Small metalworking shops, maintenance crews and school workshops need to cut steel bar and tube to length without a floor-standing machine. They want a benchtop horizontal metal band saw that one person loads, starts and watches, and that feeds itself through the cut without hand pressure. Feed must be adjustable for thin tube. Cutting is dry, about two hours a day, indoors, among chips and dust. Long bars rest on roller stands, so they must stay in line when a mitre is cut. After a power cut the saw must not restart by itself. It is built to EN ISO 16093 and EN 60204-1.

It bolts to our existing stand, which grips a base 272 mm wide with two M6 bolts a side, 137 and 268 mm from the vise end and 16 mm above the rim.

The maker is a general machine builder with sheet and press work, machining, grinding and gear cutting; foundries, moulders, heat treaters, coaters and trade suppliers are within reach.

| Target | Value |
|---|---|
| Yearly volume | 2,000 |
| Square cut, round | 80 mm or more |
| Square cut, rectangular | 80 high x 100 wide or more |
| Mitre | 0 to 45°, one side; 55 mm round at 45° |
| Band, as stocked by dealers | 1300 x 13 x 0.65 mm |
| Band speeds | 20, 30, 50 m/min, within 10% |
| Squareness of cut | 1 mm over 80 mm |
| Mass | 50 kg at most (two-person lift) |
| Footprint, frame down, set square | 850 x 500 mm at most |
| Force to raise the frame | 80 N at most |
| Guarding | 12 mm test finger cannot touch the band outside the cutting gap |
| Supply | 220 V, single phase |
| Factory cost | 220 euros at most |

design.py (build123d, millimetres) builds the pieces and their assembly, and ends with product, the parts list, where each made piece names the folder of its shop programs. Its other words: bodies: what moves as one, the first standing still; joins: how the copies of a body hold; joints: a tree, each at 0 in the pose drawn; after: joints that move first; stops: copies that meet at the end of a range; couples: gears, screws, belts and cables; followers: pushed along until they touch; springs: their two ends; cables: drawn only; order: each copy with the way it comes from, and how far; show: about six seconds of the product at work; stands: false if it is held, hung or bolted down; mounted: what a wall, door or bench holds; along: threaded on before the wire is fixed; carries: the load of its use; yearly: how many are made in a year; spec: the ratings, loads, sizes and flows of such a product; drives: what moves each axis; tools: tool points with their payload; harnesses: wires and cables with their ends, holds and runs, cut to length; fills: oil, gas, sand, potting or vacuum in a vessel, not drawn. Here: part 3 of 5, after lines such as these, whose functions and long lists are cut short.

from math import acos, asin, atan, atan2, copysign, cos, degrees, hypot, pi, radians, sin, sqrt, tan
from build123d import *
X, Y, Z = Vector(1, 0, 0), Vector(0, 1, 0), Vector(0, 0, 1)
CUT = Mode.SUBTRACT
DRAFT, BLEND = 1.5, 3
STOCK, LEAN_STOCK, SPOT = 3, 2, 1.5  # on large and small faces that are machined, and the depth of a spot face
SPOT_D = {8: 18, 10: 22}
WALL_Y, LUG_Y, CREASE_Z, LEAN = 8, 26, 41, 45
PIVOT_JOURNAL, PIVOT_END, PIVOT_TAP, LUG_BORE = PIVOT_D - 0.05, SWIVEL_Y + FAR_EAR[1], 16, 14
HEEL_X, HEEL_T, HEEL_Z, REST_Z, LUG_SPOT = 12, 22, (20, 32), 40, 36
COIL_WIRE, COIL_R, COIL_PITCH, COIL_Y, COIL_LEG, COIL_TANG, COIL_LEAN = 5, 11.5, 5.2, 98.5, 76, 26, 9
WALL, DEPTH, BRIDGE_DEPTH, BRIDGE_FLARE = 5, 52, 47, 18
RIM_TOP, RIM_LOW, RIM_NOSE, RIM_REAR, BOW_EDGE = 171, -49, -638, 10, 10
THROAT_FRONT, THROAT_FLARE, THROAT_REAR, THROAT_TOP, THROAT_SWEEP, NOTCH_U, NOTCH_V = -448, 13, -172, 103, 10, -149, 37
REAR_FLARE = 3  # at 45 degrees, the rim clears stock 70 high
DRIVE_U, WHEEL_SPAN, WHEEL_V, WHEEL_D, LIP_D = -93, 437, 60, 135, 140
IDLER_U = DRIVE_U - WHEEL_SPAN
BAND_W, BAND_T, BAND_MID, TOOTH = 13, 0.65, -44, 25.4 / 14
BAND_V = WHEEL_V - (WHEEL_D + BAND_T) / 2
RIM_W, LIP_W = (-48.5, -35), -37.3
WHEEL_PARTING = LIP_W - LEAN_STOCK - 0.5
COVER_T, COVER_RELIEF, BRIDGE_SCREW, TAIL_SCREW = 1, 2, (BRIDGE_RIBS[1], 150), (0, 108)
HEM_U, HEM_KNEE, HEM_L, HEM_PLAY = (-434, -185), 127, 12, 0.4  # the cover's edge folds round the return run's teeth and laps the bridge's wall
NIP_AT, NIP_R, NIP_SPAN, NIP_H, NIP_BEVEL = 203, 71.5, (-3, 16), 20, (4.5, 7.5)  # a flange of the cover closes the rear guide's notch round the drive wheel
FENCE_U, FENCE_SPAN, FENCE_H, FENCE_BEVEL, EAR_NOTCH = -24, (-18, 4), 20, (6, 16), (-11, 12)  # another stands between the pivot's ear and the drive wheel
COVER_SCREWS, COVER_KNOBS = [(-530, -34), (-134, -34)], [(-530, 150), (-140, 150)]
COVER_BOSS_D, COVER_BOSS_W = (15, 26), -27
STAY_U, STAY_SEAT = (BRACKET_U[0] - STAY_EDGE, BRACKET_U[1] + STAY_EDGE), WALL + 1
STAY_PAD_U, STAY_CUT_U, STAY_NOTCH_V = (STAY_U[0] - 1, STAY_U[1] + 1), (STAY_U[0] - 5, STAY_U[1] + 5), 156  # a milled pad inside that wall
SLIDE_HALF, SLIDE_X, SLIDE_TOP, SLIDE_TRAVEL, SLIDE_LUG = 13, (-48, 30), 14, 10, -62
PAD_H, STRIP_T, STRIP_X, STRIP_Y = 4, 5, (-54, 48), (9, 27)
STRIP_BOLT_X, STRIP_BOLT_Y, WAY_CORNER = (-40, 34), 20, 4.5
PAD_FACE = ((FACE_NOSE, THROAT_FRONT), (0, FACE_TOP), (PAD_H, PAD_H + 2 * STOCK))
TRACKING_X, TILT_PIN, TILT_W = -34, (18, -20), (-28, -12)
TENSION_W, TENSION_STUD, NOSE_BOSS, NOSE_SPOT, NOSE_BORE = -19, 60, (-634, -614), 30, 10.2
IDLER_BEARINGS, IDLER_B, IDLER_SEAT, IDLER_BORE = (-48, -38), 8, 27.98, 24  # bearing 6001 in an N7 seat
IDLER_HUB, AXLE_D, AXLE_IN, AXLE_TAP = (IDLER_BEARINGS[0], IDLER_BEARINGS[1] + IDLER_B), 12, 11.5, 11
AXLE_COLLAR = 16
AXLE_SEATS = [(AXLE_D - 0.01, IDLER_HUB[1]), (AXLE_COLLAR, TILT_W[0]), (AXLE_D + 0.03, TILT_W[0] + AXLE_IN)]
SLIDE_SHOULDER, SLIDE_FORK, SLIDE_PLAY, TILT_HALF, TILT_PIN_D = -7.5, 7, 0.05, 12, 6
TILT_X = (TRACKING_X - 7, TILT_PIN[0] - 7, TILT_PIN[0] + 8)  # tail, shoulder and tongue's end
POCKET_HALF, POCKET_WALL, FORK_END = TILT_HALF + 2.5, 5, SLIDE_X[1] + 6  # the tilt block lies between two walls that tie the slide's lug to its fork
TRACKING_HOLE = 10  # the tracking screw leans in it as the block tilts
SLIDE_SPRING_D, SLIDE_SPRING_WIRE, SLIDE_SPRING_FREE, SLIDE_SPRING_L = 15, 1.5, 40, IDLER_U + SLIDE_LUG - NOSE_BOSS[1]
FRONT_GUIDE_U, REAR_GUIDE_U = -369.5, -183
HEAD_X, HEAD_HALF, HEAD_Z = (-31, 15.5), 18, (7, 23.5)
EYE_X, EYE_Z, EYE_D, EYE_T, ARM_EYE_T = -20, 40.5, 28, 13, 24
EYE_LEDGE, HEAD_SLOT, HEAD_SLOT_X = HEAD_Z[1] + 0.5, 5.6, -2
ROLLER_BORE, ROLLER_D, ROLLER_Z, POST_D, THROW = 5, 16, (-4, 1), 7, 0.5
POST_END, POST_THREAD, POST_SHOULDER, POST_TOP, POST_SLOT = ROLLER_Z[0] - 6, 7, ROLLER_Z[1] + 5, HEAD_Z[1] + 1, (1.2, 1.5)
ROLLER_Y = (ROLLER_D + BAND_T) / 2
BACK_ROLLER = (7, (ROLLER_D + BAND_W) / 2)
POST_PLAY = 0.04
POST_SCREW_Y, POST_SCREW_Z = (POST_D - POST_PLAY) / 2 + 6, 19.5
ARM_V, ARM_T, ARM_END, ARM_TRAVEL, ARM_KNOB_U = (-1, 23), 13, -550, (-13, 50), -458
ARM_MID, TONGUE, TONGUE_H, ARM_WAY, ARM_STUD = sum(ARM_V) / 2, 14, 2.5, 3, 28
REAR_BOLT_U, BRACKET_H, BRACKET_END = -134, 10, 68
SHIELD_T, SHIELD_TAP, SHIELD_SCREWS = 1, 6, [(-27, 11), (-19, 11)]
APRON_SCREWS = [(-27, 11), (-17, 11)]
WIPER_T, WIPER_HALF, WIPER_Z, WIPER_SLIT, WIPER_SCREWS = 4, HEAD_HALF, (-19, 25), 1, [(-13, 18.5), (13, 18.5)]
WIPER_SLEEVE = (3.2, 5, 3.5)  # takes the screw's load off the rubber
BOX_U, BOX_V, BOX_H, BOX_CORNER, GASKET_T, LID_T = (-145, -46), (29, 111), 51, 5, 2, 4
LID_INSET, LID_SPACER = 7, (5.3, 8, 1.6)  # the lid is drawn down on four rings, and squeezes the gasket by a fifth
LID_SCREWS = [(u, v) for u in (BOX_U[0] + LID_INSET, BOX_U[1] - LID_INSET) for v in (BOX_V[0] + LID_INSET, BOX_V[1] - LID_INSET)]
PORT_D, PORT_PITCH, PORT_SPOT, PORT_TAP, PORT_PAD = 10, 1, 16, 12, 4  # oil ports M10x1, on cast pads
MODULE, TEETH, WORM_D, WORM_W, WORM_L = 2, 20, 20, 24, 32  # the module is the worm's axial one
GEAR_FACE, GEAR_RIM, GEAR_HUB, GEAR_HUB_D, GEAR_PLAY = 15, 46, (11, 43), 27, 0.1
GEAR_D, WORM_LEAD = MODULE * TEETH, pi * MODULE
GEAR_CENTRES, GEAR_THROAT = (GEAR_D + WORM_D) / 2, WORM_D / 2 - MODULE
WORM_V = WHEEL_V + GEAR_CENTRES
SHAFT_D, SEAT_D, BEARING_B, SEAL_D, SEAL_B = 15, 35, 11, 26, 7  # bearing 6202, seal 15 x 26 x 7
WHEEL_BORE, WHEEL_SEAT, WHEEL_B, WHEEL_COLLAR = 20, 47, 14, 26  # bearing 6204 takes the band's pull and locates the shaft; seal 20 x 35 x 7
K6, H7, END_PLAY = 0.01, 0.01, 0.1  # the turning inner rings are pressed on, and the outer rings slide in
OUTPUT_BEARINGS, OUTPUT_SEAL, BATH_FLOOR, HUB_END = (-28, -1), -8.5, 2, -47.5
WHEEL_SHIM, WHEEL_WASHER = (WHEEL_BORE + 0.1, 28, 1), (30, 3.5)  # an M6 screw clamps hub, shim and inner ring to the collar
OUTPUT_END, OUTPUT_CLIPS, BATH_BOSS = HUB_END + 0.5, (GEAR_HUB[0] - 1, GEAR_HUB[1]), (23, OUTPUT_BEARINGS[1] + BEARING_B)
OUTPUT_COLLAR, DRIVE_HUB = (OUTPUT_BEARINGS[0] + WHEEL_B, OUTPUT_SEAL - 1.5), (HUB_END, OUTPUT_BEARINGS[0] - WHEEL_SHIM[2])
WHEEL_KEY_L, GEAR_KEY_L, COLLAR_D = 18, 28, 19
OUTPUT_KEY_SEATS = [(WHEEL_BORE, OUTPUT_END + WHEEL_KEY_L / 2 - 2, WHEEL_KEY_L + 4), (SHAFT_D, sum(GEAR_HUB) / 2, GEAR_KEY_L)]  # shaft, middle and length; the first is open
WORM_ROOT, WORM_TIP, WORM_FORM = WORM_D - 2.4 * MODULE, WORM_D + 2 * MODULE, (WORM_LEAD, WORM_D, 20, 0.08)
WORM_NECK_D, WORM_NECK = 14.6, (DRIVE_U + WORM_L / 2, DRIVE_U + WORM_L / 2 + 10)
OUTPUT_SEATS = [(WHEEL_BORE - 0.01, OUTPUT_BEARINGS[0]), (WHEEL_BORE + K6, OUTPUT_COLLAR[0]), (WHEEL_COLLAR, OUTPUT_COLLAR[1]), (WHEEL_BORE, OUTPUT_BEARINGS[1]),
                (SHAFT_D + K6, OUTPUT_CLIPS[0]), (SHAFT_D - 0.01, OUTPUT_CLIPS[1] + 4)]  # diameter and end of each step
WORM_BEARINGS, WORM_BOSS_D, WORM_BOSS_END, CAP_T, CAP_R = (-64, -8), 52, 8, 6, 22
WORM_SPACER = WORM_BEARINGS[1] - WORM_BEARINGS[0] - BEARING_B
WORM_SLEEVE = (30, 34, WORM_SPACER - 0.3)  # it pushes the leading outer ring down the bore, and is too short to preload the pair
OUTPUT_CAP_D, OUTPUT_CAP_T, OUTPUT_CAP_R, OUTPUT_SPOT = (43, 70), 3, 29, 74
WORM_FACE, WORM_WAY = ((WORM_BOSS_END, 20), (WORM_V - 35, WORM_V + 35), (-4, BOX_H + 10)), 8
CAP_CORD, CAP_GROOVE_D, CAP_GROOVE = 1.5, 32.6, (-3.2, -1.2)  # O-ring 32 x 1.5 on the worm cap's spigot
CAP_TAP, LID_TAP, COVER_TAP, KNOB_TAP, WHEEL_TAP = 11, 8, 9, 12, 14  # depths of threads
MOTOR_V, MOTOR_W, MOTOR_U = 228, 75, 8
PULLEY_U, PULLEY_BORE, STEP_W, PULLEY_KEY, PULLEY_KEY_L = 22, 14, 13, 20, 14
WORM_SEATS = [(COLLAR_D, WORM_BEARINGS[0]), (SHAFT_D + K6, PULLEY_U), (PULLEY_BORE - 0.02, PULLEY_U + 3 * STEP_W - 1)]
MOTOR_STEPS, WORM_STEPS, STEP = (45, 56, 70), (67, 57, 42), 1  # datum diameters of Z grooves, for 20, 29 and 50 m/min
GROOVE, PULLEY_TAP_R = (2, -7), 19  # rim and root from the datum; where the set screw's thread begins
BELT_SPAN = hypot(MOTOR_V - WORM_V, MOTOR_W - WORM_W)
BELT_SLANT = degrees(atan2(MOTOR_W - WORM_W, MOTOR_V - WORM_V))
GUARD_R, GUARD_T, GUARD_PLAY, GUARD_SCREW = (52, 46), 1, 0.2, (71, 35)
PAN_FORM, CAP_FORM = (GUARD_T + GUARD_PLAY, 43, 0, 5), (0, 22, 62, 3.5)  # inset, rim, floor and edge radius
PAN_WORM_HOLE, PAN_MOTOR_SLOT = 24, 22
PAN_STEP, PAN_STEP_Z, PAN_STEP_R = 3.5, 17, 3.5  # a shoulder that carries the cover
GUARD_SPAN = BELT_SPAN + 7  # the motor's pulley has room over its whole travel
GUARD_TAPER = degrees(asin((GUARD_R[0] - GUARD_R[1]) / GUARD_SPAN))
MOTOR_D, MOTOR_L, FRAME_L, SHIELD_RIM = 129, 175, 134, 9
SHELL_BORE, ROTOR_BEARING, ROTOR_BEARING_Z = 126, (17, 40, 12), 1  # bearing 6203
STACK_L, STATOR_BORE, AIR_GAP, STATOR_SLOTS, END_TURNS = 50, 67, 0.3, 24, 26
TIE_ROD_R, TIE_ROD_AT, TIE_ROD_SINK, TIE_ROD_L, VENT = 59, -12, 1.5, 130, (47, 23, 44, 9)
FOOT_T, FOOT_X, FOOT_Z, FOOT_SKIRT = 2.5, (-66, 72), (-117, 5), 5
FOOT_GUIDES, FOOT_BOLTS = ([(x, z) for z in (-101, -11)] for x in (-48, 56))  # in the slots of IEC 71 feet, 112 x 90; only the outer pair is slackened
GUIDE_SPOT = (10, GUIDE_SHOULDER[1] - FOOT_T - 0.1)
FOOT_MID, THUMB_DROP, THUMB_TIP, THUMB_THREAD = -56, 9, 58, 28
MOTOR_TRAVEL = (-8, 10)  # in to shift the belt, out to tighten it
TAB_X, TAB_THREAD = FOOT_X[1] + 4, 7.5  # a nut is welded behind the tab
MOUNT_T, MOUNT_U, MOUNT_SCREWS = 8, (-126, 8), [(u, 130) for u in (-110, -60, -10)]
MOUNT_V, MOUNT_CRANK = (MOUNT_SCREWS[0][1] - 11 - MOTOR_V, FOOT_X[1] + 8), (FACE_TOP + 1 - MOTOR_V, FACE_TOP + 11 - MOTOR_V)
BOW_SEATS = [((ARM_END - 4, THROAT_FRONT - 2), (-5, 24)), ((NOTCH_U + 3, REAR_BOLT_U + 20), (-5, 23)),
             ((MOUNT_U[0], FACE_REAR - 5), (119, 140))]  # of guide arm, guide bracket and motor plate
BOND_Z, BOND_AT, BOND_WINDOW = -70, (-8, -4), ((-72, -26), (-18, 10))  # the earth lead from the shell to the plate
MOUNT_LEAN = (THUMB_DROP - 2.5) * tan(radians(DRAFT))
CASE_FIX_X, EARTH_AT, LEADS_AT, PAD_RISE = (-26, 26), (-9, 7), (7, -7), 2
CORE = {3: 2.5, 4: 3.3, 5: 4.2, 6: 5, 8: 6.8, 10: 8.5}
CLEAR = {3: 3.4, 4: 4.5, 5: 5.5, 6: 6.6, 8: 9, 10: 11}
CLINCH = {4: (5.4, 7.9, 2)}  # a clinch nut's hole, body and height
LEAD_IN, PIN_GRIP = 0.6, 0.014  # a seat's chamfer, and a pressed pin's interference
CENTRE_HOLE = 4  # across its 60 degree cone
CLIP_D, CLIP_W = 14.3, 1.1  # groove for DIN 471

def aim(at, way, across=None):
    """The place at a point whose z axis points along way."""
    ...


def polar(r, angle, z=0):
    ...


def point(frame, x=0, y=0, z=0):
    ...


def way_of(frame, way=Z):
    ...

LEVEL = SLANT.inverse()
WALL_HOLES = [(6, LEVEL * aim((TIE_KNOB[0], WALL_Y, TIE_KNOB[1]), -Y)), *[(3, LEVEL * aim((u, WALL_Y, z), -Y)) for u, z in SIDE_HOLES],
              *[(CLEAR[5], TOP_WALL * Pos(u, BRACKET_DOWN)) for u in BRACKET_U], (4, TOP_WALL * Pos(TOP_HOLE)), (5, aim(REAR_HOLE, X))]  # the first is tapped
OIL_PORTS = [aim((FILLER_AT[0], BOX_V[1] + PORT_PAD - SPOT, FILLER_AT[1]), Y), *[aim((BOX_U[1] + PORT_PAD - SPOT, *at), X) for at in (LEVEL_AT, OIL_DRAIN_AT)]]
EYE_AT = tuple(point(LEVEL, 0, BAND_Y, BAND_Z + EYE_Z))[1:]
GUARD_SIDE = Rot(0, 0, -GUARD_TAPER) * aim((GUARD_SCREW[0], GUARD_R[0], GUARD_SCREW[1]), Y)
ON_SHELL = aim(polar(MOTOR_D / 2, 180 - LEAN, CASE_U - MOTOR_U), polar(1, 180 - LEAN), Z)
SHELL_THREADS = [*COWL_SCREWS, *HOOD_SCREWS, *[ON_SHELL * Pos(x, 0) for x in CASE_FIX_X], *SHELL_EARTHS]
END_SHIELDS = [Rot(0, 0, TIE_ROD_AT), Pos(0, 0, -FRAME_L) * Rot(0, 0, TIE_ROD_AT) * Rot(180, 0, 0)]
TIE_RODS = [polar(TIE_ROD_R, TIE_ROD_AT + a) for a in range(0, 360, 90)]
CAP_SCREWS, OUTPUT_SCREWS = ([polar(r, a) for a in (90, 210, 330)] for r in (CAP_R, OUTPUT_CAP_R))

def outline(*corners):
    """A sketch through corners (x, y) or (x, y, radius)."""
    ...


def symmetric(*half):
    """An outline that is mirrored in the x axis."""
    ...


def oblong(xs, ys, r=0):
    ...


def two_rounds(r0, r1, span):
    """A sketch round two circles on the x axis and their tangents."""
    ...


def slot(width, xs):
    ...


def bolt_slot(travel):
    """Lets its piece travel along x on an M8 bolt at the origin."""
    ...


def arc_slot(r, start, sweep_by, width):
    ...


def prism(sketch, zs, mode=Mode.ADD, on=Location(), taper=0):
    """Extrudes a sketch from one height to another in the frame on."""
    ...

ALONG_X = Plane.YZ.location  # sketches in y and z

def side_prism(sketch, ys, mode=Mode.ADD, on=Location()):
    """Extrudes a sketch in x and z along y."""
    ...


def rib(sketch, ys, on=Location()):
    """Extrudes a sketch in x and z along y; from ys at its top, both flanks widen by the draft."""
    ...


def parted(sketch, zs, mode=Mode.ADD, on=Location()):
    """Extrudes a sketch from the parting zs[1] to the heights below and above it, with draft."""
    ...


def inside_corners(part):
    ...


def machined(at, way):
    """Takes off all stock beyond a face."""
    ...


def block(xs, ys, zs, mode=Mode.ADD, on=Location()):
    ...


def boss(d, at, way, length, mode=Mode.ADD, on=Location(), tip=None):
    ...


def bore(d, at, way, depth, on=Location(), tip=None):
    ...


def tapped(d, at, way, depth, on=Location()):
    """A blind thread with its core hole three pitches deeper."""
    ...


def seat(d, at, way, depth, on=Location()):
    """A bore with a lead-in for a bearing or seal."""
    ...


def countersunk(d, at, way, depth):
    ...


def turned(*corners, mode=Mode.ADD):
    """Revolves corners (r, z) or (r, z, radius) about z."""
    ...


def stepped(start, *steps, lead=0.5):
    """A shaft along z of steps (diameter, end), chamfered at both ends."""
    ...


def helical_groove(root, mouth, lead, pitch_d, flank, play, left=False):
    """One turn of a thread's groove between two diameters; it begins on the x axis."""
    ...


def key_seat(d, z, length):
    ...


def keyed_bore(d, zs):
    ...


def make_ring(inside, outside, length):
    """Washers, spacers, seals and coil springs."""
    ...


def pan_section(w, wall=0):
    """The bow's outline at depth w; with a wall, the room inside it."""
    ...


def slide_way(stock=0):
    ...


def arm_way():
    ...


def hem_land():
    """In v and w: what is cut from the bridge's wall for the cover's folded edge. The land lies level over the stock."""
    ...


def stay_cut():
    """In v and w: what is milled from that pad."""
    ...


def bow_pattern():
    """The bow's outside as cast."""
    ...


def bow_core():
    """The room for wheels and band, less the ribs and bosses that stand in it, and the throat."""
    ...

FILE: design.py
def make_bow():
    worm, drive = aim((0, WORM_V, WORM_W), X, Y), Pos(DRIVE_U, WHEEL_V)
    with BuildPart() as bow:
        add(bow_pattern())
        add(bow_core(), mode=CUT)
        # rim, lid face, pad and seats
        block((RIM_NOSE - 20, RIM_REAR + 30), (RIM_LOW, RIM_TOP + 20), (-DEPTH, BOX_H), Mode.INTERSECT)
        with BuildPart(mode=CUT):
            block(*PAD_FACE)
            for us, vs in BOW_SEATS:
                block(us, vs, (0, STOCK))
            prism(slide_way(), (-10, PAD_H))
            prism(arm_way(), (-ARM_WAY, STOCK))
            prism(outline(*hem_land()), HEM_U, on=ALONG_X)
            prism(outline(*stay_cut()), STAY_CUT_U, on=ALONG_X)
        # seats of the bearings and the seal
        bore(OUTPUT_SPOT, (0, 0, OUTPUT_BEARINGS[0]), -Z, STOCK, drive)
        seat(WHEEL_SEAT + H7, (0, 0, OUTPUT_BEARINGS[0]), Z, WHEEL_B, drive)
        for w, way in ((OUTPUT_COLLAR[0], Z), (BATH_BOSS[1], -Z)):
            seat(SEAT_D + H7, (0, 0, w), way, BATH_BOSS[1] - OUTPUT_COLLAR[0], drive)
        block(*WORM_FACE, CUT)
        seat(SEAT_D + H7, (0, 0, WORM_BOSS_END), -Z, WORM_BOSS_END - WORM_BEARINGS[0], worm)
        bore(SEAL_D, (0, 0, WORM_BEARINGS[0]), -Z, WORM_WAY, worm)
        with Locations(*[drive * Pos(at + Z * OUTPUT_BEARINGS[0]) for at in OUTPUT_SCREWS], *[worm * aim(at + Z * WORM_BOSS_END, -Z) for at in CAP_SCREWS]):
            tapped(4, (0, 0, 0), Z, CAP_TAP)
        # filler, level port and drain
        for port in OIL_PORTS:
            bore(PORT_SPOT, (0, 0, 0), Z, STOCK + 1, port)
            bore(PORT_D, (0, 0, 0), -Z, PORT_TAP, port)
            bore(PORT_D - PORT_PITCH, (0, 0, 0), -Z, PORT_TAP + 2 * PORT_PITCH, port)
        # pivot, tension screw and the holes in the walls
        with BuildPart(mode=CUT):
            boss(LUG_SPOT, (0, WALL_Y, 0), -Y, STOCK, on=LEVEL)
            boss(LUG_SPOT, (0, LUG_Y, 0), Y, STOCK, on=LEVEL)
            boss(LUG_BORE, (0, WALL_Y, 0), Y, LUG_Y - WALL_Y, on=LEVEL)
            boss(NOSE_SPOT, (NOSE_BOSS[0], WHEEL_V, TENSION_W), -X, 10)
            boss(NOSE_BORE, (NOSE_BOSS[0], WHEEL_V, TENSION_W), X, NOSE_BOSS[1] - NOSE_BOSS[0])
            for d, place in WALL_HOLES:
                boss(d, (0, 0, 1), -Z, WALL + 4, on=place)
        # threads
        with Locations(*LID_SCREWS):
            tapped(5, (0, 0, BOX_H), -Z, LID_TAP)
        with Locations(*[(x, y) for x in STRIP_BOLT_X for y in (-STRIP_BOLT_Y, STRIP_BOLT_Y)]):
            bore(6, (IDLER_U, WHEEL_V, PAD_H), -Z, 14)
        with Locations((ARM_KNOB_U, ARM_MID), (REAR_BOLT_U, ARM_MID), *MOUNT_SCREWS):
            bore(8, (0, 0, 0), -Z, 16)
        with Locations(*COVER_SCREWS):
            bore(4, (0, 0, -DEPTH), Z, COVER_TAP)
            bore(CORE[4], (0, 0, -DEPTH), Z, DEPTH + COVER_BOSS_W)
        with Locations(BRIDGE_SCREW, TAIL_SCREW):
            tapped(4, (0, 0, -DEPTH), Z, COVER_TAP)
        with Locations(*COVER_KNOBS):
            tapped(6, (0, 0, -DEPTH), Z, KNOB_TAP)
    return bow.part


def mouth_corners():
    """The opening under the lid, with a boss in each corner."""
    (u0, u1), (v0, v1) = BOX_U, BOX_V
    corners = []
    for u, v, du, dv in ((u0, v0, 1, 1), (u1, v0, -1, 1), (u1, v1, -1, -1), (u0, v1, 1, -1)):
        corners += [(u + du * WALL, v + dv * 21, 5), (u + du * 21, v + dv * WALL, 5)][:: du * dv]
    return corners


def cover_flange(length, angle):
    """The section of a flange that rises from the cover, with its bend; it folds at the origin, and the cover lies toward -x."""
    t, tip, across = COVER_T, polar(length, angle), polar(COVER_T, angle - 90)
    return outline((-COVER_RELIEF, 0), (0, 0, t), (tip.X, tip.Y), (tip.X + across.X, tip.Y + across.Y), (t * tan(radians(angle / 2)), -t, 2 * t), (-COVER_RELIEF, -t))


def cover_fence(place, span, height, bevel, end):
    """A square flange of the cover; the corner at one end of its span is cut back."""
    (foot, back), edge = bevel, span[end]
    inward = edge + copysign(back, span[1 - end] - edge)
    with BuildPart(mode=Mode.PRIVATE) as fence:
        side_prism(cover_flange(height, 90), span, on=place)
        prism(outline((edge, foot), (inward, foot + back, 2), (inward, height + 5), (edge, height + 5)), (0, COVER_T), CUT, place * ALONG_X)
    return fence.part


def make_blade_cover():
    rim_v = lambda y: (y - WALL_Y) / cos(radians(LEAN)) - DEPTH
    front, rear, bridge = THROAT_FRONT + THROAT_FLARE, THROAT_REAR + REAR_FLARE, THROAT_TOP + BRIDGE_FLARE
    nip, ear = Pos(DRIVE_U, WHEEL_V) * Rot(0, 0, NIP_AT) * Pos(NIP_R, 0), FENCE_U - COVER_RELIEF
    edge, along = point(nip, -COVER_RELIEF), way_of(nip, Y)
    notch = [tuple(edge + along * t)[:2] for t in ((NOTCH_U - edge.X) / along.X, (NOTCH_V + 1 - edge.Y) / along.Y)]
    with BuildPart() as cover:
        prism(Pos(0, 0, DEPTH) * pan_section(-DEPTH), (0, -COVER_T))
        prism(outline((front, -60), (NOTCH_U, -60), *notch, (rear, NOTCH_V + 1, 4), (rear, bridge, 10),
                      (front - THROAT_SWEEP, bridge, 7), (front, bridge - 40, 60)), (0, -COVER_T), CUT)
        block(HEM_U, (bridge, HEM_KNEE + COVER_RELIEF), (0, -COVER_T), CUT)
        side_prism(cover_flange(HEM_L, LEAN), (HEM_U[0] + COVER_RELIEF, HEM_U[1] - COVER_RELIEF), on=Pos(0, HEM_KNEE) * Rot(0, 0, -90))
        add(cover_fence(nip, NIP_SPAN, NIP_H, NIP_BEVEL, 1))
        machined((0, RIM_LOW, 0), -Y)
        prism(outline((ear, -70), (30, -70), (30, EAR_NOTCH[1]), (*EAR_NOTCH, 8), (ear, FENCE_SPAN[1] + 1)), (0, -COVER_T), CUT)
        add(cover_fence(Pos(FENCE_U, 0), FENCE_SPAN, FENCE_H, FENCE_BEVEL, 0))
        prism(oblong((STAY_U[0] - COVER_RELIEF, 30), (STAY_NOTCH_V, RIM_TOP + 10), 2), (0, -COVER_T), CUT)
        prism(oblong((-3, 30), (rim_v(COIL_Y - 10), rim_v(COIL_Y + 8)), 4), (0, -COVER_T), CUT)
        for at in (*COVER_SCREWS, BRIDGE_SCREW, TAIL_SCREW):
            bore(CLEAR[4], at, -Z, COVER_T)
        for at in COVER_KNOBS:
            bore(CLEAR[6], at, -Z, COVER_T)
    return cover.part


def make_band():
    """A welded loop about the drive wheel's axis, twisted upright between the guides, with 14 teeth an inch."""
    r, edges = WHEEL_V - BAND_V, (BAND_MID - BAND_W / 2, BAND_MID + BAND_W / 2)
    flat, upright = (5 - WHEEL_SPAN, -5), (FRONT_GUIDE_U + ARM_TRAVEL[0] - 10 - DRIVE_U, REAR_GUIDE_U + 10 - DRIVE_U)
    twist = lambda u: LEAN * max(0, min(1, *[(u - start) / (end - start) for start, end in zip(flat, upright)]))
    lower_run = lambda u: Pos(u, -r, BAND_MID) * Rot(-twist(u), 0, 0)
    section = ALONG_X * oblong((-BAND_T / 2, BAND_T / 2), (-BAND_W / 2, BAND_W / 2))
    with BuildPart(mode=Mode.PRIVATE) as gullet:
        side_prism(outline((0, -0.1), (0, 1), (TOOTH - 0.01, -0.1)), (-BAND_T, BAND_T), on=Pos(0, 0, -BAND_W / 2))
    run, bend = round(WHEEL_SPAN / TOOTH), round(pi * r / TOOTH)
    places = [place for k in range(run) for u in [k * WHEEL_SPAN / run] for place in (lower_run(u - WHEEL_SPAN), Pos(-u, r, BAND_MID) * Rot(0, 0, 180))]
    places += [Pos(-WHEEL_SPAN * (k // bend), 0) * Rot(0, 0, k * 180 / bend) * lower_run(0) for k in range(2 * bend)]
    with BuildPart() as band:
        for radius, mode in ((r + BAND_T / 2, Mode.ADD), (r - BAND_T / 2, CUT)):
            prism(Pos(-WHEEL_SPAN, 0) * two_rounds(radius, radius, WHEEL_SPAN), edges, mode)
        block(flat, (-r - 2, 2 - r), edges, CUT)
        for start, end in zip(flat, upright):
            loft([lower_run(start + (end - start) * k / 4) * section for k in range(5)])
        extrude(lower_run(upright[0]) * section, upright[1] - upright[0], X)
        add([place * gullet.part for place in places], mode=CUT)
    return band.part


def wheel_casting(hub):
    r, (low, top), stock, crown = WHEEL_D / 2, RIM_W, LEAN_STOCK + 0.5, RIM_W[1] + STOCK + 1
    with BuildPart(mode=Mode.PRIVATE) as wheel:
        turned((0, hub[1] + STOCK), (19.5, hub[1] + STOCK), (21, top - 4, BLEND), (r - 9, top - 4, BLEND), (r - 7.5, crown), (LIP_D / 2 + stock - 0.3, crown),
               (LIP_D / 2 + stock, WHEEL_PARTING), (r + stock, low - stock), (r - 7.5, low - stock), (r - 9, low + 4, BLEND), (21, low + 4, BLEND), (19.5, hub[0] - stock), (0, hub[0] - stock))
    return wheel.part


def band_wheel(hub):
    """Hub faces, rim and back lip are turned; the web stays as cast."""
    r, (low, top) = WHEEL_D / 2, RIM_W
    add(wheel_casting(hub))
    turned((0, hub[1]), (30, hub[1]), (30, top), (LIP_D / 2 - 0.5, top), (LIP_D / 2, top - 0.5), (LIP_D / 2, LIP_W), (r, LIP_W), (r, low + 0.5), (r - 0.5, low),
           (30, low), (30, hub[0]), (0, hub[0]), mode=Mode.INTERSECT)


def make_drive_wheel():
    with BuildPart() as wheel:
        band_wheel(DRIVE_HUB)
        keyed_bore(WHEEL_BORE, DRIVE_HUB)
    return wheel.part


def make_idler_wheel():
    with BuildPart() as wheel:
        band_wheel(IDLER_HUB)
        bore(IDLER_BORE, (0, 0, 0), -Z, DEPTH)
        for z, way in zip(IDLER_HUB, (Z, -Z)):
            seat(IDLER_SEAT, (0, 0, z), way, IDLER_B)
    return wheel.part


def slide_outline(stock=0):
    return oblong((SLIDE_X[0] - stock, SLIDE_X[1] + stock), (-SLIDE_HALF - stock, SLIDE_HALF + stock), 5 + stock)


def slide_casting():
    parting, low, stock = SLIDE_SHOULDER + LEAN_STOCK, TILT_W[0], LEAN_STOCK + 0.3
    with BuildPart() as slide:
        prism(slide_outline(stock), (parting, SLIDE_TOP + LEAN_STOCK), taper=DRAFT)
        prism(oblong((SLIDE_LUG - stock, FORK_END), (-POCKET_HALF - POCKET_WALL, POCKET_HALF + POCKET_WALL), 5 + stock), (parting, low), taper=DRAFT)
        fillet(inside_corners(slide.part), BLEND)
        with BuildPart(mode=CUT) as pocket:
            prism(oblong((TILT_X[0] - 2.5, TILT_X[1] + 1.5), (-POCKET_HALF, POCKET_HALF), BLEND), (low, TILT_W[1] + 2), taper=DRAFT)
            fillet(pocket.edges().group_by(Axis.Z)[-1], 2)
    return slide.part


def make_slide():
    x, z = TILT_PIN
    with BuildPart() as slide:
        add(slide_casting())
        machined((0, 0, SLIDE_SHOULDER), Z)
        machined((SLIDE_LUG, 0, 0), -X)
        prism(slide_outline(), (SLIDE_SHOULDER, SLIDE_TOP))
        block((x - 10, FORK_END), (-SLIDE_FORK - SLIDE_PLAY, SLIDE_FORK + SLIDE_PLAY), (TILT_W[0], TILT_W[1] + 1), CUT)
        for side in (-1, 1):
            block(SLIDE_X, (side * (STRIP_Y[0] - SLIDE_PLAY), side * 20), (PAD_H - SLIDE_PLAY, PAD_H + STRIP_T + SLIDE_PLAY), CUT)
        bore(10, (SLIDE_LUG, 0, TENSION_W), X, TILT_X[0] - SLIDE_LUG)
        bore(TRACKING_HOLE, (TRACKING_X, 0, SLIDE_TOP), -Z, 30)
        bore(8, (0, 0, SLIDE_TOP), -Z, 30)
        bore(TILT_PIN_D - PIN_GRIP, (x, -20, z), Y, 40)
    return slide.part


def make_tilt_block():
    x, z = TILT_PIN
    with BuildPart() as tilt:
        block(TILT_X[:2], (-TILT_HALF, TILT_HALF), TILT_W)
        block(TILT_X[1:], (-SLIDE_FORK, SLIDE_FORK), TILT_W)
        bore(TILT_PIN_D + SLIDE_PLAY, (x, -SLIDE_FORK, z), Y, 2 * SLIDE_FORK)
        bore(8, (TRACKING_X, 0, TILT_W[0]), Z, TILT_W[1] - TILT_W[0])
        bore(AXLE_D, (0, 0, TILT_W[0]), Z, AXLE_IN + 0.2)
        bore(AXLE_D - 0.2, (0, 0, TILT_W[0]), Z, AXLE_IN + 0.8)
    return tilt.part


def make_idler_axle(stock=0):
    end = IDLER_HUB[0] + 0.3
    with BuildPart() as axle:
        stepped(end, *[(d + 2 * stock * (d != AXLE_COLLAR), to) for d, to in AXLE_SEATS], lead=0.5 + stock)
        tapped(4, (0, 0, end), Z, AXLE_TAP)
    return axle.part


def make_axle_washer():
    with BuildPart() as washer:
        boss(AXLE_COLLAR, (0, 0, 0), Z, 3)
        countersunk(4, (0, 0, 3), -Z, 3)
    return washer.part


def make_idler_spacer():
    return make_ring(AXLE_D + 0.1, AXLE_COLLAR, IDLER_BEARINGS[1] - IDLER_BEARINGS[0] - IDLER_B)


def make_slide_spring():
    return make_ring(SLIDE_SPRING_D - 2 * SLIDE_SPRING_WIRE, SLIDE_SPRING_D, SLIDE_SPRING_L)


def make_slide_strip():
    middle = sum(STRIP_X) / 2
    with BuildPart() as strip:
        prism(oblong([x - middle for x in STRIP_X], STRIP_Y), (0, STRIP_T))
        for x in STRIP_BOLT_X:
            bore(CLEAR[6], (x - middle, STRIP_BOLT_Y, 0), Z, STRIP_T)
    return strip.part


# ---------------------------------------------------------------- band guides
def guide_bar_casting(us, lug, ws, side):
    """A bar with the lug and round eye to which a guide's head is screwed; side is its outline in u and w. It parts on the eye's axis."""
    (v0, v1), (low, top), (v, w) = ARM_V, ws, EYE_AT
    with BuildPart(mode=Mode.PRIVATE) as bar:
        prism(outline((v0, low), (v1, low), (v1, top, 2), (v0, top, 4)), us, on=ALONG_X)
        prism(outline((v0, top, 4), (v1, top, 4), (v + 13, w + 4), (v - 11, w - 8), (v0, low)), lug, on=ALONG_X)
        boss(EYE_D, (lug[0], v, w), X, lug[1] - lug[0])
        parted(side, (-v - EYE_D, -v, 1 - v0), Mode.INTERSECT, Plane.XZ.location)
    return bar.part


def guide_arm_casting():
    end, front, back, top, low = ARM_END - FRONT_GUIDE_U, EYE_X + STOCK, EYE_X - ARM_EYE_T - STOCK, ARM_T + LEAN_STOCK + 0.3, -TONGUE_H - LEAN_STOCK - 0.3
    return guide_bar_casting((end - 1, front + 1), (back - 4, front + 1), (low - 4, top + 0.1), outline((end, low, 2), (back, low, BLEND), (back, -40), (front, -40), (front, top, 24), (end, top, 7)))


def arm_tongue():
    return oblong((ARM_END - FRONT_GUIDE_U + 17, EYE_X - ARM_EYE_T - 28), (ARM_MID - TONGUE / 2 + 0.05, ARM_MID + TONGUE / 2 - 0.05), 4.5)


def arm_slot():
    return Pos(ARM_KNOB_U - FRONT_GUIDE_U, ARM_MID) * bolt_slot(ARM_TRAVEL)


def make_guide_arm():
    """On the bow's face, with u from the front rollers."""
    with BuildPart() as arm:
        add(guide_arm_casting())
        machined((0, 0, ARM_T), Z)
        machined((EYE_X, 0, 0), X)
        block((ARM_END, EYE_X - ARM_EYE_T), (-10, 50), (-40, 0), CUT)
        prism(arm_tongue(), (-TONGUE_H, 0))
        prism(arm_slot(), (-TONGUE_H, ARM_T), CUT)
        bore(8, (EYE_X, *EYE_AT), -X, ARM_EYE_T)
    return arm.part


def guide_bracket_casting():
    end, front, back, top, low = BRACKET_END, -EYE_X - STOCK, EYE_T - EYE_X + STOCK, BRACKET_H + LEAN_STOCK + 0.3, -LEAN_STOCK - 0.3
    return guide_bar_casting((front - 1, end + 1), (front - 1, back + 1), (low - 4, top + 0.1), outline((end, low, 2), (back, low, BLEND), (back, -40), (front, -40), (front, top, 16), (end, top, 7)))


def make_guide_bracket():
    """On the bow's face, with u from the rear rollers."""
    with BuildPart() as bracket:
        add(guide_bracket_casting())
        machined((0, 0, BRACKET_H), Z)
        machined((-EYE_X, 0, 0), -X)
        block((EYE_T - EYE_X, BRACKET_END), (-10, 50), (-40, 0), CUT)
        bore(8, (-EYE_X, *EYE_AT), X, EYE_T)
        bore(CLEAR[8], (REAR_BOLT_U - REAR_GUIDE_U, ARM_MID, 0), Z, BRACKET_H)
    return bracket.part


def head_outline(stock=0):
    return oblong((HEAD_X[0] - stock, HEAD_X[1] + stock), (-HEAD_HALF - stock, HEAD_HALF + stock), 1.5 + stock)


def guide_head_casting():
    r = EYE_D / 2
    with BuildPart() as head:
        prism(head_outline(LEAN_STOCK + 0.2), (HEAD_Z[0] - LEAN_STOCK, HEAD_Z[1]), taper=DRAFT)
        eye = outline((-r - 0.7, HEAD_Z[1] - 1), (0.3 - r, EYE_Z + r, r - 0.5), (r - 0.3, EYE_Z + r, r - 0.5), (r + 0.7, HEAD_Z[1] - 1))
        rib(eye, (EYE_X - LEAN_STOCK, EYE_X + EYE_T + LEAN_STOCK), Rot(0, 0, -90))
        fillet(inside_corners(head.part), 2)
    return head.part

def make_guide_head(rear=False):
    x, z = BACK_ROLLER
    with BuildPart() as head:
        add(guide_head_casting())
        prism(head_outline(), (HEAD_Z[0], EYE_Z + EYE_D), Mode.INTERSECT)
        for xs in ((HEAD_X[0], EYE_X), (EYE_X + EYE_T, HEAD_X[1])):
            block(xs, (-HEAD_HALF, HEAD_HALF), (EYE_LEDGE, EYE_Z + EYE_D), CUT)
        bore(CLEAR[8], (EYE_X, 0, EYE_Z), X, EYE_T)
        block((HEAD_SLOT_X, HEAD_X[1]), (-HEAD_SLOT / 2, HEAD_SLOT / 2), (0, EYE_LEDGE), CUT)
        bore(ROLLER_BORE - PIN_GRIP, (x, -HEAD_HALF, z), Y, 2 * HEAD_HALF)
        bore(POST_D, (0, -ROLLER_Y, 0), Z, EYE_LEDGE)
        bore(POST_D, (-THROW, ROLLER_Y, 0), Z, EYE_LEDGE)
        bore(4, (0, -ROLLER_Y, POST_SCREW_Z), -Y, HEAD_HALF)
        bore(4, (-THROW, ROLLER_Y, POST_SCREW_Z), Y, HEAD_HALF)
        if rear:
            for at in APRON_SCREWS:
                tapped(3, (*at, HEAD_Z[0]), Z, SHIELD_TAP)
            for at in WIPER_SCREWS:
                tapped(3, (HEAD_X[1], *at), -X, SHIELD_TAP)
        else:
            for u, w in SHIELD_SCREWS:
                tapped(3, (u, -HEAD_HALF, w), Y, SHIELD_TAP)
    return head.part


def make_front_head():
    return make_guide_head()


def make_rear_head():
    return make_guide_head(rear=True)


def make_roller_post(throw=0):
    with BuildPart() as post:
        stepped(POST_END, (ROLLER_BORE - 0.01, POST_SHOULDER + 1))
        boss(POST_D - POST_PLAY, (-throw, 0, POST_SHOULDER), Z, POST_TOP - POST_SHOULDER)
        chamfer(post.edges().group_by(Axis.Z)[-1], 0.5)
        if throw:
            block((-POST_D, POST_D), (-POST_SLOT[0] / 2, POST_SLOT[0] / 2), (POST_TOP - POST_SLOT[1], POST_TOP), CUT)
    return post.part


def make_eccentric_post():
    return make_roller_post(THROW)


def make_front_shield():
    """Its top leans back over the band; it slides into the bow's nose."""
    t, y, hem, bend, lean = SHIELD_T, -HEAD_HALF, -14, 8, polar(39, LEAN)
    tip, across = Vector(y, bend) + lean, polar(t, LEAN + 90)
    with BuildPart() as shield:
        section = outline((y, hem), (y, bend, t), (tip.X, tip.Y), (tip.X + across.X, tip.Y + across.Y), (y - t, bend + t * tan(radians(45 - LEAN / 2)), 2 * t), (y - t, hem))
        prism(section, (-111, -46), on=ALONG_X)
        side_prism(outline((-46, hem), (-15, hem, 2), (-15, 15, 2), (-43, 15, 2), (-43, 5), (-46, 5)), (y - t, y))
        side_prism(Pos(SHIELD_SCREWS[1]) * Rot(0, 0, 180) * two_rounds(CLEAR[3] / 2, CLEAR[3] / 2, 18), (y - t, y), CUT)
    return shield.part


def make_rear_shield():
    t, y, z, hem = SHIELD_T, HEAD_HALF + SHIELD_T, HEAD_Z[0], -27
    with BuildPart() as shield:
        prism(outline((7, z), (y, z, 2 * t), (y, hem), (y - t, hem), (y - t, z - t, t), (7, z - t)), (-40, -9), on=ALONG_X)
        side_prism(outline((-9, hem), (-3, hem, 2), (-3, -7, 2), (-9, -7)), (y - t, y))
        for at in APRON_SCREWS:
            bore(CLEAR[3], (*at, z), -Z, t)
    return shield.part


def wiper_corners():
    """In the head's y and z; the slit flares to go over the band's back."""
    (low, top), slit = WIPER_Z, WIPER_SLIT / 2
    half = [(slit, BAND_W / 2 + 0.5, 0.4), (slit, low + 5, 2), (slit + 2, low, 1), (WIPER_HALF, low, 3), (WIPER_HALF, top, 3)]
    return half + [(-y, z, r) for y, z, r in half[::-1]]


def make_chip_wiper():
    with BuildPart() as wiper:
        prism(outline(*wiper_corners()), (0, WIPER_T))
        for at in WIPER_SCREWS:
            bore(WIPER_SLEEVE[1], at, Z, WIPER_T)
    return wiper.part


# ---------------------------------------------------------------- worm gear
def with_stock(seats, stock):
    """The steps of a shaft before its seats are ground."""
    return [(round(d) + 2 * stock if stock and d not in (COLLAR_D, WHEEL_COLLAR) else d, end) for d, end in seats]


def centre_holes(shaft):
    box = shaft.bounding_box()
    for end, way in ((box.min.Z, Z), (box.max.Z, -Z)):
        bore(CENTRE_HOLE, (0, 0, end), way, CENTRE_HOLE * cos(radians(30)), tip=0)


def output_shaft_blank(stock=0):
    with BuildPart() as shaft:
        stepped(OUTPUT_END, *with_stock(OUTPUT_SEATS, stock), lead=0.5 + stock)
        shoulder = shaft.faces().filter_by(Plane.XY).sort_by_distance((0, 0, OUTPUT_BEARINGS[1]))[0]
        chamfer(shoulder.outer_wire().edges(), 0.5 + stock)  # leads into the seal's lip
        for z in OUTPUT_CLIPS:
            clip_groove(z)
    return shaft.part


def make_output_shaft():
    with BuildPart() as shaft:
        add(output_shaft_blank())
        centre_holes(shaft.part)
        tapped(6, (0, 0, OUTPUT_END), Z, WHEEL_TAP)
        for sizes in OUTPUT_KEY_SEATS:
            key_seat(*sizes)
    return shaft.part


def clip_flanks(z):
    return z + (1 - CLIP_W) / 2, z + (1 + CLIP_W) / 2


def clip_groove(z):
    revolve(Plane.XZ * oblong((CLIP_D / 2, SHAFT_D), clip_flanks(z)), Axis.Z, mode=CUT)


def worm_shaft_blank(stock=0):
    with BuildPart() as shaft:
        stepped(DRIVE_U - WORM_L / 2, (WORM_TIP, WORM_NECK[0]), (WORM_NECK_D, WORM_NECK[1]), *with_stock(WORM_SEATS, stock))
        clip_groove(WORM_BEARINGS[1] + BEARING_B)
    return shaft.part


def make_worm_shaft():
    """One start, right-handed; z is u, and the wheel lies toward -x."""
    groove = helical_groove(WORM_ROOT, WORM_TIP + 1, *WORM_FORM)
    with BuildPart() as shaft:
        add(worm_shaft_blank())
        centre_holes(shaft.part)
        add([Pos(0, 0, DRIVE_U + (k - 0.75) * WORM_LEAD) * Rot(0, 0, -90) * groove for k in range(-3, 4)], mode=CUT)
        key_seat(PULLEY_BORE, PULLEY_U + PULLEY_KEY, PULLEY_KEY_L)
    return shaft.part


def worm_wheel_blank():
    """Its rim is hollowed to a throat round the worm."""
    with BuildPart() as blank:
        Cylinder(GEAR_RIM / 2, GEAR_FACE)
        Torus(GEAR_CENTRES, GEAR_THROAT, mode=CUT)
        boss(GEAR_HUB_D, (0, 0, GEAR_HUB[0] - WORM_W), Z, GEAR_HUB[1] - GEAR_HUB[0])
        Hole(SHAFT_D / 2)
    return blank.part


def gear_flank(reach, z, side):
    """In the plane z the worm's thread is a rack that rolls on the wheel's pitch circle. Its point at reach from the worm's axis generates this point of the wheel."""
    r, rise, slant, pitch_r = hypot(reach, z), WORM_LEAD / (2 * pi), tan(radians(WORM_FORM[2])), GEAR_D / 2
    along = side * (WORM_LEAD / 4 + GEAR_PLAY / 2 - (r - WORM_D / 2) * slant) + rise * atan2(z, reach)
    slope = side * slant * reach / r + rise * z / r**2
    contact = Vector(GEAR_CENTRES - reach, (reach - WORM_D / 2) / slope)
    return contact.rotate(Axis.Z, degrees((along - contact.Y) / pitch_r))


def tooth_gap():
    """The room for the worm's thread between two teeth, on the x axis, with a round root."""
    with BuildPart(mode=Mode.PRIVATE) as gap:
        for z in [(GEAR_FACE + 1) * k / 6 for k in range(-3, 4)]:
            tip, root, mouth = sqrt((WORM_TIP / 2) ** 2 - z**2), sqrt((WORM_TIP / 2 + MODULE / 4) ** 2 - z**2), GEAR_CENTRES - GEAR_RIM / 2
            with BuildSketch(Plane.XY.offset(z)):
                with BuildLine():
                    left, right = [[gear_flank(tip + (mouth - tip) * f, z, side) for f in (0, 0.25, 0.5, 0.75, 1)] for side in (-1, 1)]
                    Spline(left)
                    Spline(right)
                    ThreePointArc(left[0], (left[0] + right[0]).normalized() * (GEAR_CENTRES - root), right[0])
                    Line(left[-1], right[-1])
                make_face()
        loft()
    return gap.part


def make_worm_wheel():
    """Throated, with flanks that touch the worm's along a line."""
    gap = tooth_gap()
    with BuildPart() as wheel:
        add(worm_wheel_blank())
        with PolarLocations(0, TEETH, 180 / TEETH):
            add(gap, mode=CUT)
        keyed_bore(SHAFT_D, [w - WORM_W for w in GEAR_HUB])
    return wheel.part


def make_wheel_washer():
    d, t = WHEEL_WASHER
    with BuildPart() as washer:
        boss(d, (0, 0, 0), Z, t)
        countersunk(6, (0, 0, t), -Z, t)
    return washer.part


def make_worm_spacer():
    return make_ring(SHAFT_D + 0.1, 20, WORM_SPACER)


def make_worm_sleeve():
    return make_ring(*WORM_SLEEVE)


def make_output_cap():
    with BuildPart() as cap:
        revolve(Plane.XZ * oblong([d / 2 for d in OUTPUT_CAP_D], (-OUTPUT_CAP_T, 0)), Axis.Z)
        for at in OUTPUT_SCREWS:
            countersunk(4, at - Z * OUTPUT_CAP_T, Z, OUTPUT_CAP_T)
    return cap.part


def make_worm_cap():
    spigot = WORM_BEARINGS[1] + BEARING_B + END_PLAY - WORM_BOSS_END
    with BuildPart() as cap:
        turned((SEAL_D / 2, spigot), (SEAT_D / 2 - 0.5, spigot), (SEAT_D / 2 - 0.03, spigot + 1), (SEAT_D / 2 - 0.03, 0), (WORM_BOSS_D / 2, 0), (WORM_BOSS_D / 2, CAP_T), (SEAL_D / 2, CAP_T))
        seat(SEAL_D, (0, 0, CAP_T), -Z, SEAL_B)
        revolve(Plane.XZ * oblong((CAP_GROOVE_D / 2, SEAT_D / 2), CAP_GROOVE), Axis.Z, mode=CUT)
        for at in CAP_SCREWS:
            bore(CLEAR[4], at, Z, CAP_T)
    return cap.part


def make_gearbox_lid(thickness=LID_T, hole=CLEAR[5]):
    with BuildPart() as lid:
        prism(oblong(BOX_U, BOX_V, BOX_CORNER), (0, thickness), on=Pos(-DRIVE_U, -WHEEL_V))
        for at in LID_SCREWS:
            bore(hole, at, Z, thickness, Pos(-DRIVE_U, -WHEEL_V))
    return lid.part


def make_gasket():
    with BuildPart() as gasket:
        add(make_gearbox_lid(GASKET_T, LID_SPACER[1]))
        prism(outline(*mouth_corners()), (0, GASKET_T), CUT, Pos(-DRIVE_U, -WHEEL_V))
    return gasket.part


# ---------------------------------------------------------------- belt drive
def belt_half_width(above_datum):
    return 4.25 + above_datum * tan(radians(17))  # Z section: 8.5 at the datum, 34 degrees


def make_pulley(steps):
    (rim, root), corners = GROOVE, []
    for k, d in enumerate(steps):
        vee = [(d / 2 + h, (k + 0.5) * STEP_W + side * belt_half_width(h)) for h, side in ((rim, -1), (root, -1), (root, 1), (rim, 1))]
        corners += [(d / 2 + rim, k * STEP_W), *vee, (d / 2 + rim, (k + 1) * STEP_W)]
    with BuildPart() as pulley:
        turned((0, 0), *corners, (0, 3 * STEP_W))
        keyed_bore(PULLEY_BORE, (0, 3 * STEP_W))
        bore(5, (0, 0, 1.5 * STEP_W), X, PULLEY_TAP_R)
        bore(CLEAR[5], (PULLEY_TAP_R, 0, 1.5 * STEP_W), X, 20)
    return pulley.part


def make_motor_pulley():
    return make_pulley(MOTOR_STEPS)


def make_worm_pulley():
    return make_pulley(WORM_STEPS)


def make_belt():
    r = WORM_STEPS[STEP] / 2
    with BuildPart() as belt:
        section = Plane.XZ * outline(*[(-r - h, side * belt_half_width(h)) for h, side in ((2, -1), (-4, -1), (-4, 1), (2, 1))])
        sweep(section, two_rounds(r, MOTOR_STEPS[STEP] / 2, BELT_SPAN).wire())
    return belt.part


def guard_form(inset, rim, floor, edge, wall=0):
    """The outside of a drawn oval cup from its rim to its floor; with a wall, its inside."""
    with BuildPart(mode=Mode.PRIVATE) as form:
        prism(two_rounds(GUARD_R[0] - inset - wall, GUARD_R[1] - inset - wall, GUARD_SPAN), (rim, floor + (-wall if floor > rim else wall)))
        fillet(form.edges().group_by(Axis.Z)[-1 if floor > rim else 0], edge - wall)
    return form.part


def pan_form(wall=0):
    """As guard_form, with the shoulder in its side."""
    inset, rim, floor, edge = PAN_FORM
    knee, side, flat = PAN_STEP_Z + wall * tan(pi / 8), inset + wall - GUARD_R[0], two_rounds(*[r - 20 for r in GUARD_R], GUARD_SPAN)
    section = outline((20 - GUARD_R[0], floor + wall), (side + PAN_STEP, floor + wall, edge - wall), (side + PAN_STEP, knee, PAN_STEP_R - GUARD_T + wall),
                      (side, knee + PAN_STEP, PAN_STEP_R - wall), (side, rim), (20 - GUARD_R[0], rim))
    with BuildPart(mode=Mode.PRIVATE) as form:
        prism(flat, (floor + wall, rim))
        sweep(Rot(0, 0, -90 - GUARD_TAPER) * Plane.XZ.location * section, flat.wire())
    return form.part


def make_belt_pan():
    with BuildPart() as pan:
        add(pan_form())
        add(pan_form(GUARD_T), mode=CUT)
        bore(CLINCH[4][0], (0, 0, 0), -Z, 4, GUARD_SIDE)
        bore(PAN_WORM_HOLE, (0, 0, 0), Z, GUARD_T)
        prism(slot(PAN_MOTOR_SLOT, MOTOR_TRAVEL), (0, GUARD_T), CUT, Pos(BELT_SPAN, 0) * Rot(0, 0, -BELT_SLANT))
        for at in CAP_SCREWS:
            bore(CLEAR[4], at, Z, GUARD_T, Rot(0, 0, -BELT_SLANT))
    return pan.part


def make_belt_cover():
    with BuildPart() as cover:
        add(guard_form(*CAP_FORM))
        add(guard_form(*CAP_FORM, GUARD_T), mode=CUT)
        bore(CLEAR[4], (0, 0, 0), -Z, GUARD_T, GUARD_SIDE)
    return cover.part


# ---------------------------------------------------------------- motor and switch
def motor_plate_casting():
    t, middle, (inner, outer), (near, far), front = MOUNT_T, MOTOR_U + FOOT_MID, MOUNT_V, MOUNT_CRANK, MOTOR_U + FOOT_Z[0]
    fork = [(middle + 28, outer, 5), (middle + 28, THUMB_TIP + MOUNT_LEAN, 4), (middle - 28, THUMB_TIP + MOUNT_LEAN, 4), (middle - 28, outer, 5)]
    with BuildPart() as plate:
        section = outline((inner, -LEAN_STOCK), (near + 1, -LEAN_STOCK, 1), (near + 5, -t, 3), (outer, -t, 4), (outer, STOCK), (far - 1, STOCK, 1), (far - 2, t, 3), (inner, t, 2))
        prism(section, MOUNT_U, on=ALONG_X)
        lug = outline((THUMB_TIP - 24, t - 1), (THUMB_TIP - 8, THUMB_DROP + 6, 3), (THUMB_TIP + 1, THUMB_DROP + 6), (THUMB_TIP + 1, t - 1))
        rib(lug, (middle - 7, middle + 7), Rot(180, 0, -90))
        fillet(inside_corners(plate.part), BLEND)
        parted(outline((MOUNT_U[0], inner, 4), (MOUNT_U[1], inner, 4), (MOUNT_U[1], outer, 7), *fork, (front, outer, 7), (MOUNT_U[0], -20, 40)), (-20, 0, t), Mode.INTERSECT)
        for end in (-t, STOCK):
            prism(oblong(*BOND_WINDOW, 10), (0, end), CUT, taper=-2 * DRAFT)
    return plate.part


def make_motor_plate():
    """On the bow's face, with v from the motor's axis."""
    with BuildPart() as plate:
        add(motor_plate_casting())
        block(MOUNT_U, (MOUNT_V[0], MOUNT_CRANK[0]), (0, -STOCK), CUT)
        block(MOUNT_U, (MOUNT_CRANK[1], MOUNT_V[1]), (0, MOUNT_T), CUT)
        for v, z in FOOT_BOLTS:
            bore(8, (MOTOR_U + z, v), -Z, MOUNT_T)
        for v, z in FOOT_GUIDES:
            bore(6, (MOTOR_U + z, v), -Z, MOUNT_T)
            bore(GUIDE_SPOT[0], (MOTOR_U + z, v), -Z, GUIDE_SPOT[1])
        for u, v in MOUNT_SCREWS:
            bore(CLEAR[8], (u, v - MOTOR_V, 0), Z, MOUNT_T)
            bore(SPOT_D[8], (u, v - MOTOR_V, MOUNT_T), -Z, SPOT)
        bore(4, BOND_AT, -Z, MOUNT_T)
    return plate.part


def motor_foot():
    """Pressed sheet with a saddle for the shell, four slots, a skirt that runs along the plate, and a tab for the thumb screw."""
    t, sole, (z0, z1), middle = FOOT_T, -MOTOR_W, FOOT_Z, Pos(0, 0, FOOT_MID)
    with BuildPart(mode=Mode.PRIVATE) as foot:
        prism(outline((sole, z0), (sole + t, z0), (sole + t, z1, t + 1.5), (sole - FOOT_SKIRT, z1), (sole - FOOT_SKIRT, z1 - t), (sole, z1 - t, 1.5)), FOOT_X, on=ALONG_X)
        for drop, mode in ((0, Mode.ADD), (t + 0.5, CUT)):
            with BuildPart(mode=mode):
                loft([middle * Pos(0, y - drop) * Plane.XZ.location * oblong((-x, x), (drop - z, z - drop), 9 - drop) for y, x, z in ((sole + t, 62, 33), (-55, 24, 22))], ruled=True)
        with BuildPart():
            prism(outline((FOOT_X[1], sole), (FOOT_X[1], sole + t), (TAB_X, sole + t, t + 1), (TAB_X, sole - 20), (TAB_X - t, sole - 20), (TAB_X - t, sole, 1)), (-26, 26), on=middle)
            prism(symmetric((sole + t, 26), (sole - 1, 26), (sole - THUMB_DROP - 7, 13, 4)), (FOOT_X[1], TAB_X), Mode.INTERSECT, middle * ALONG_X)
        boss(11, (TAB_X, sole - THUMB_DROP, FOOT_MID), -X, TAB_THREAD)
        bore(6, (TAB_X, sole - THUMB_DROP, FOOT_MID), -X, TAB_THREAD)
        for x, z in FOOT_BOLTS:
            side_prism(Pos(x, z) * bolt_slot(MOTOR_TRAVEL), (sole, sole + t), CUT)
        for x, z in FOOT_GUIDES:
            side_prism(Pos(x, z) * bolt_slot((MOTOR_TRAVEL[0] - 1, x - FOOT_X[0])), (sole, sole + t), CUT)  # open at the edge
    return foot.part


def end_shield():
    """A vented dish with the bearing's hub and a spigot for the shell; its rim swells round the tie bolts."""
    r, spigot, (journal, seat_d, width), top = MOTOR_D / 2, SHELL_BORE / 2, ROTOR_BEARING, ROTOR_BEARING_Z
    with BuildPart(mode=Mode.PRIVATE) as shield:
        turned((journal / 2 + 1, top + 3), (27, top + 3, 2), (32, 0, 2), (r + 0.3, 0, 2.5), (r + 0.3, -SHIELD_RIM), (spigot, -SHIELD_RIM), (spigot, -SHIELD_RIM - 3),
               (spigot - 2.5, -SHIELD_RIM - 3), (spigot - 2.5, -3, 2), (seat_d / 2 + 4, -3, 2), (seat_d / 2 + 4, top - width), (seat_d / 2, top - width), (seat_d / 2, top), (journal / 2 + 1, top))
        for turn in (Rot(0, 0, a) for a in range(0, 360, 90)):
            boss(14, (TIE_ROD_R, 0, -TIE_ROD_SINK), -Z, SHIELD_RIM - TIE_ROD_SINK, on=turn)
            prism(Pos(TIE_ROD_R, 0) * two_rounds(5.5, 8, 8), (0, -TIE_ROD_SINK), CUT, turn)
            prism(arc_slot(*VENT), (0, -3), CUT, turn)
    return shield.part


def make_motor_case():
    shell = (-SHIELD_RIM, SHIELD_RIM - FRAME_L)
    with BuildPart() as motor:
        add(motor_foot())
        boss(MOTOR_D, (0, 0, shell[0]), -Z, shell[0] - shell[1])
        prism(oblong((-16, 16), (-12, 12), 3), (-3, PAD_RISE), on=ON_SHELL)  # lead pad under the switch box
        bore(SHELL_BORE, (0, 0, 0), -Z, FRAME_L)
        add([place * end_shield() for place in END_SHIELDS])
        for place in SHELL_THREADS:
            boss(7, (0, 0, -1), -Z, 5, on=place)
            bore(4, (0, 0, 0), -Z, 6, place)
        for at in TIE_RODS:
            bore(CLEAR[4], at, -Z, -shell[1])
            bore(4, at, -Z, FRAME_L)
    return motor.part


def stator_slots():
    with BuildSketch(mode=Mode.PRIVATE) as slots:
        with PolarLocations(STATOR_BORE / 2 + 4, STATOR_SLOTS):
            add(two_rounds(2.6, 3.8, 10))
    return slots.sketch
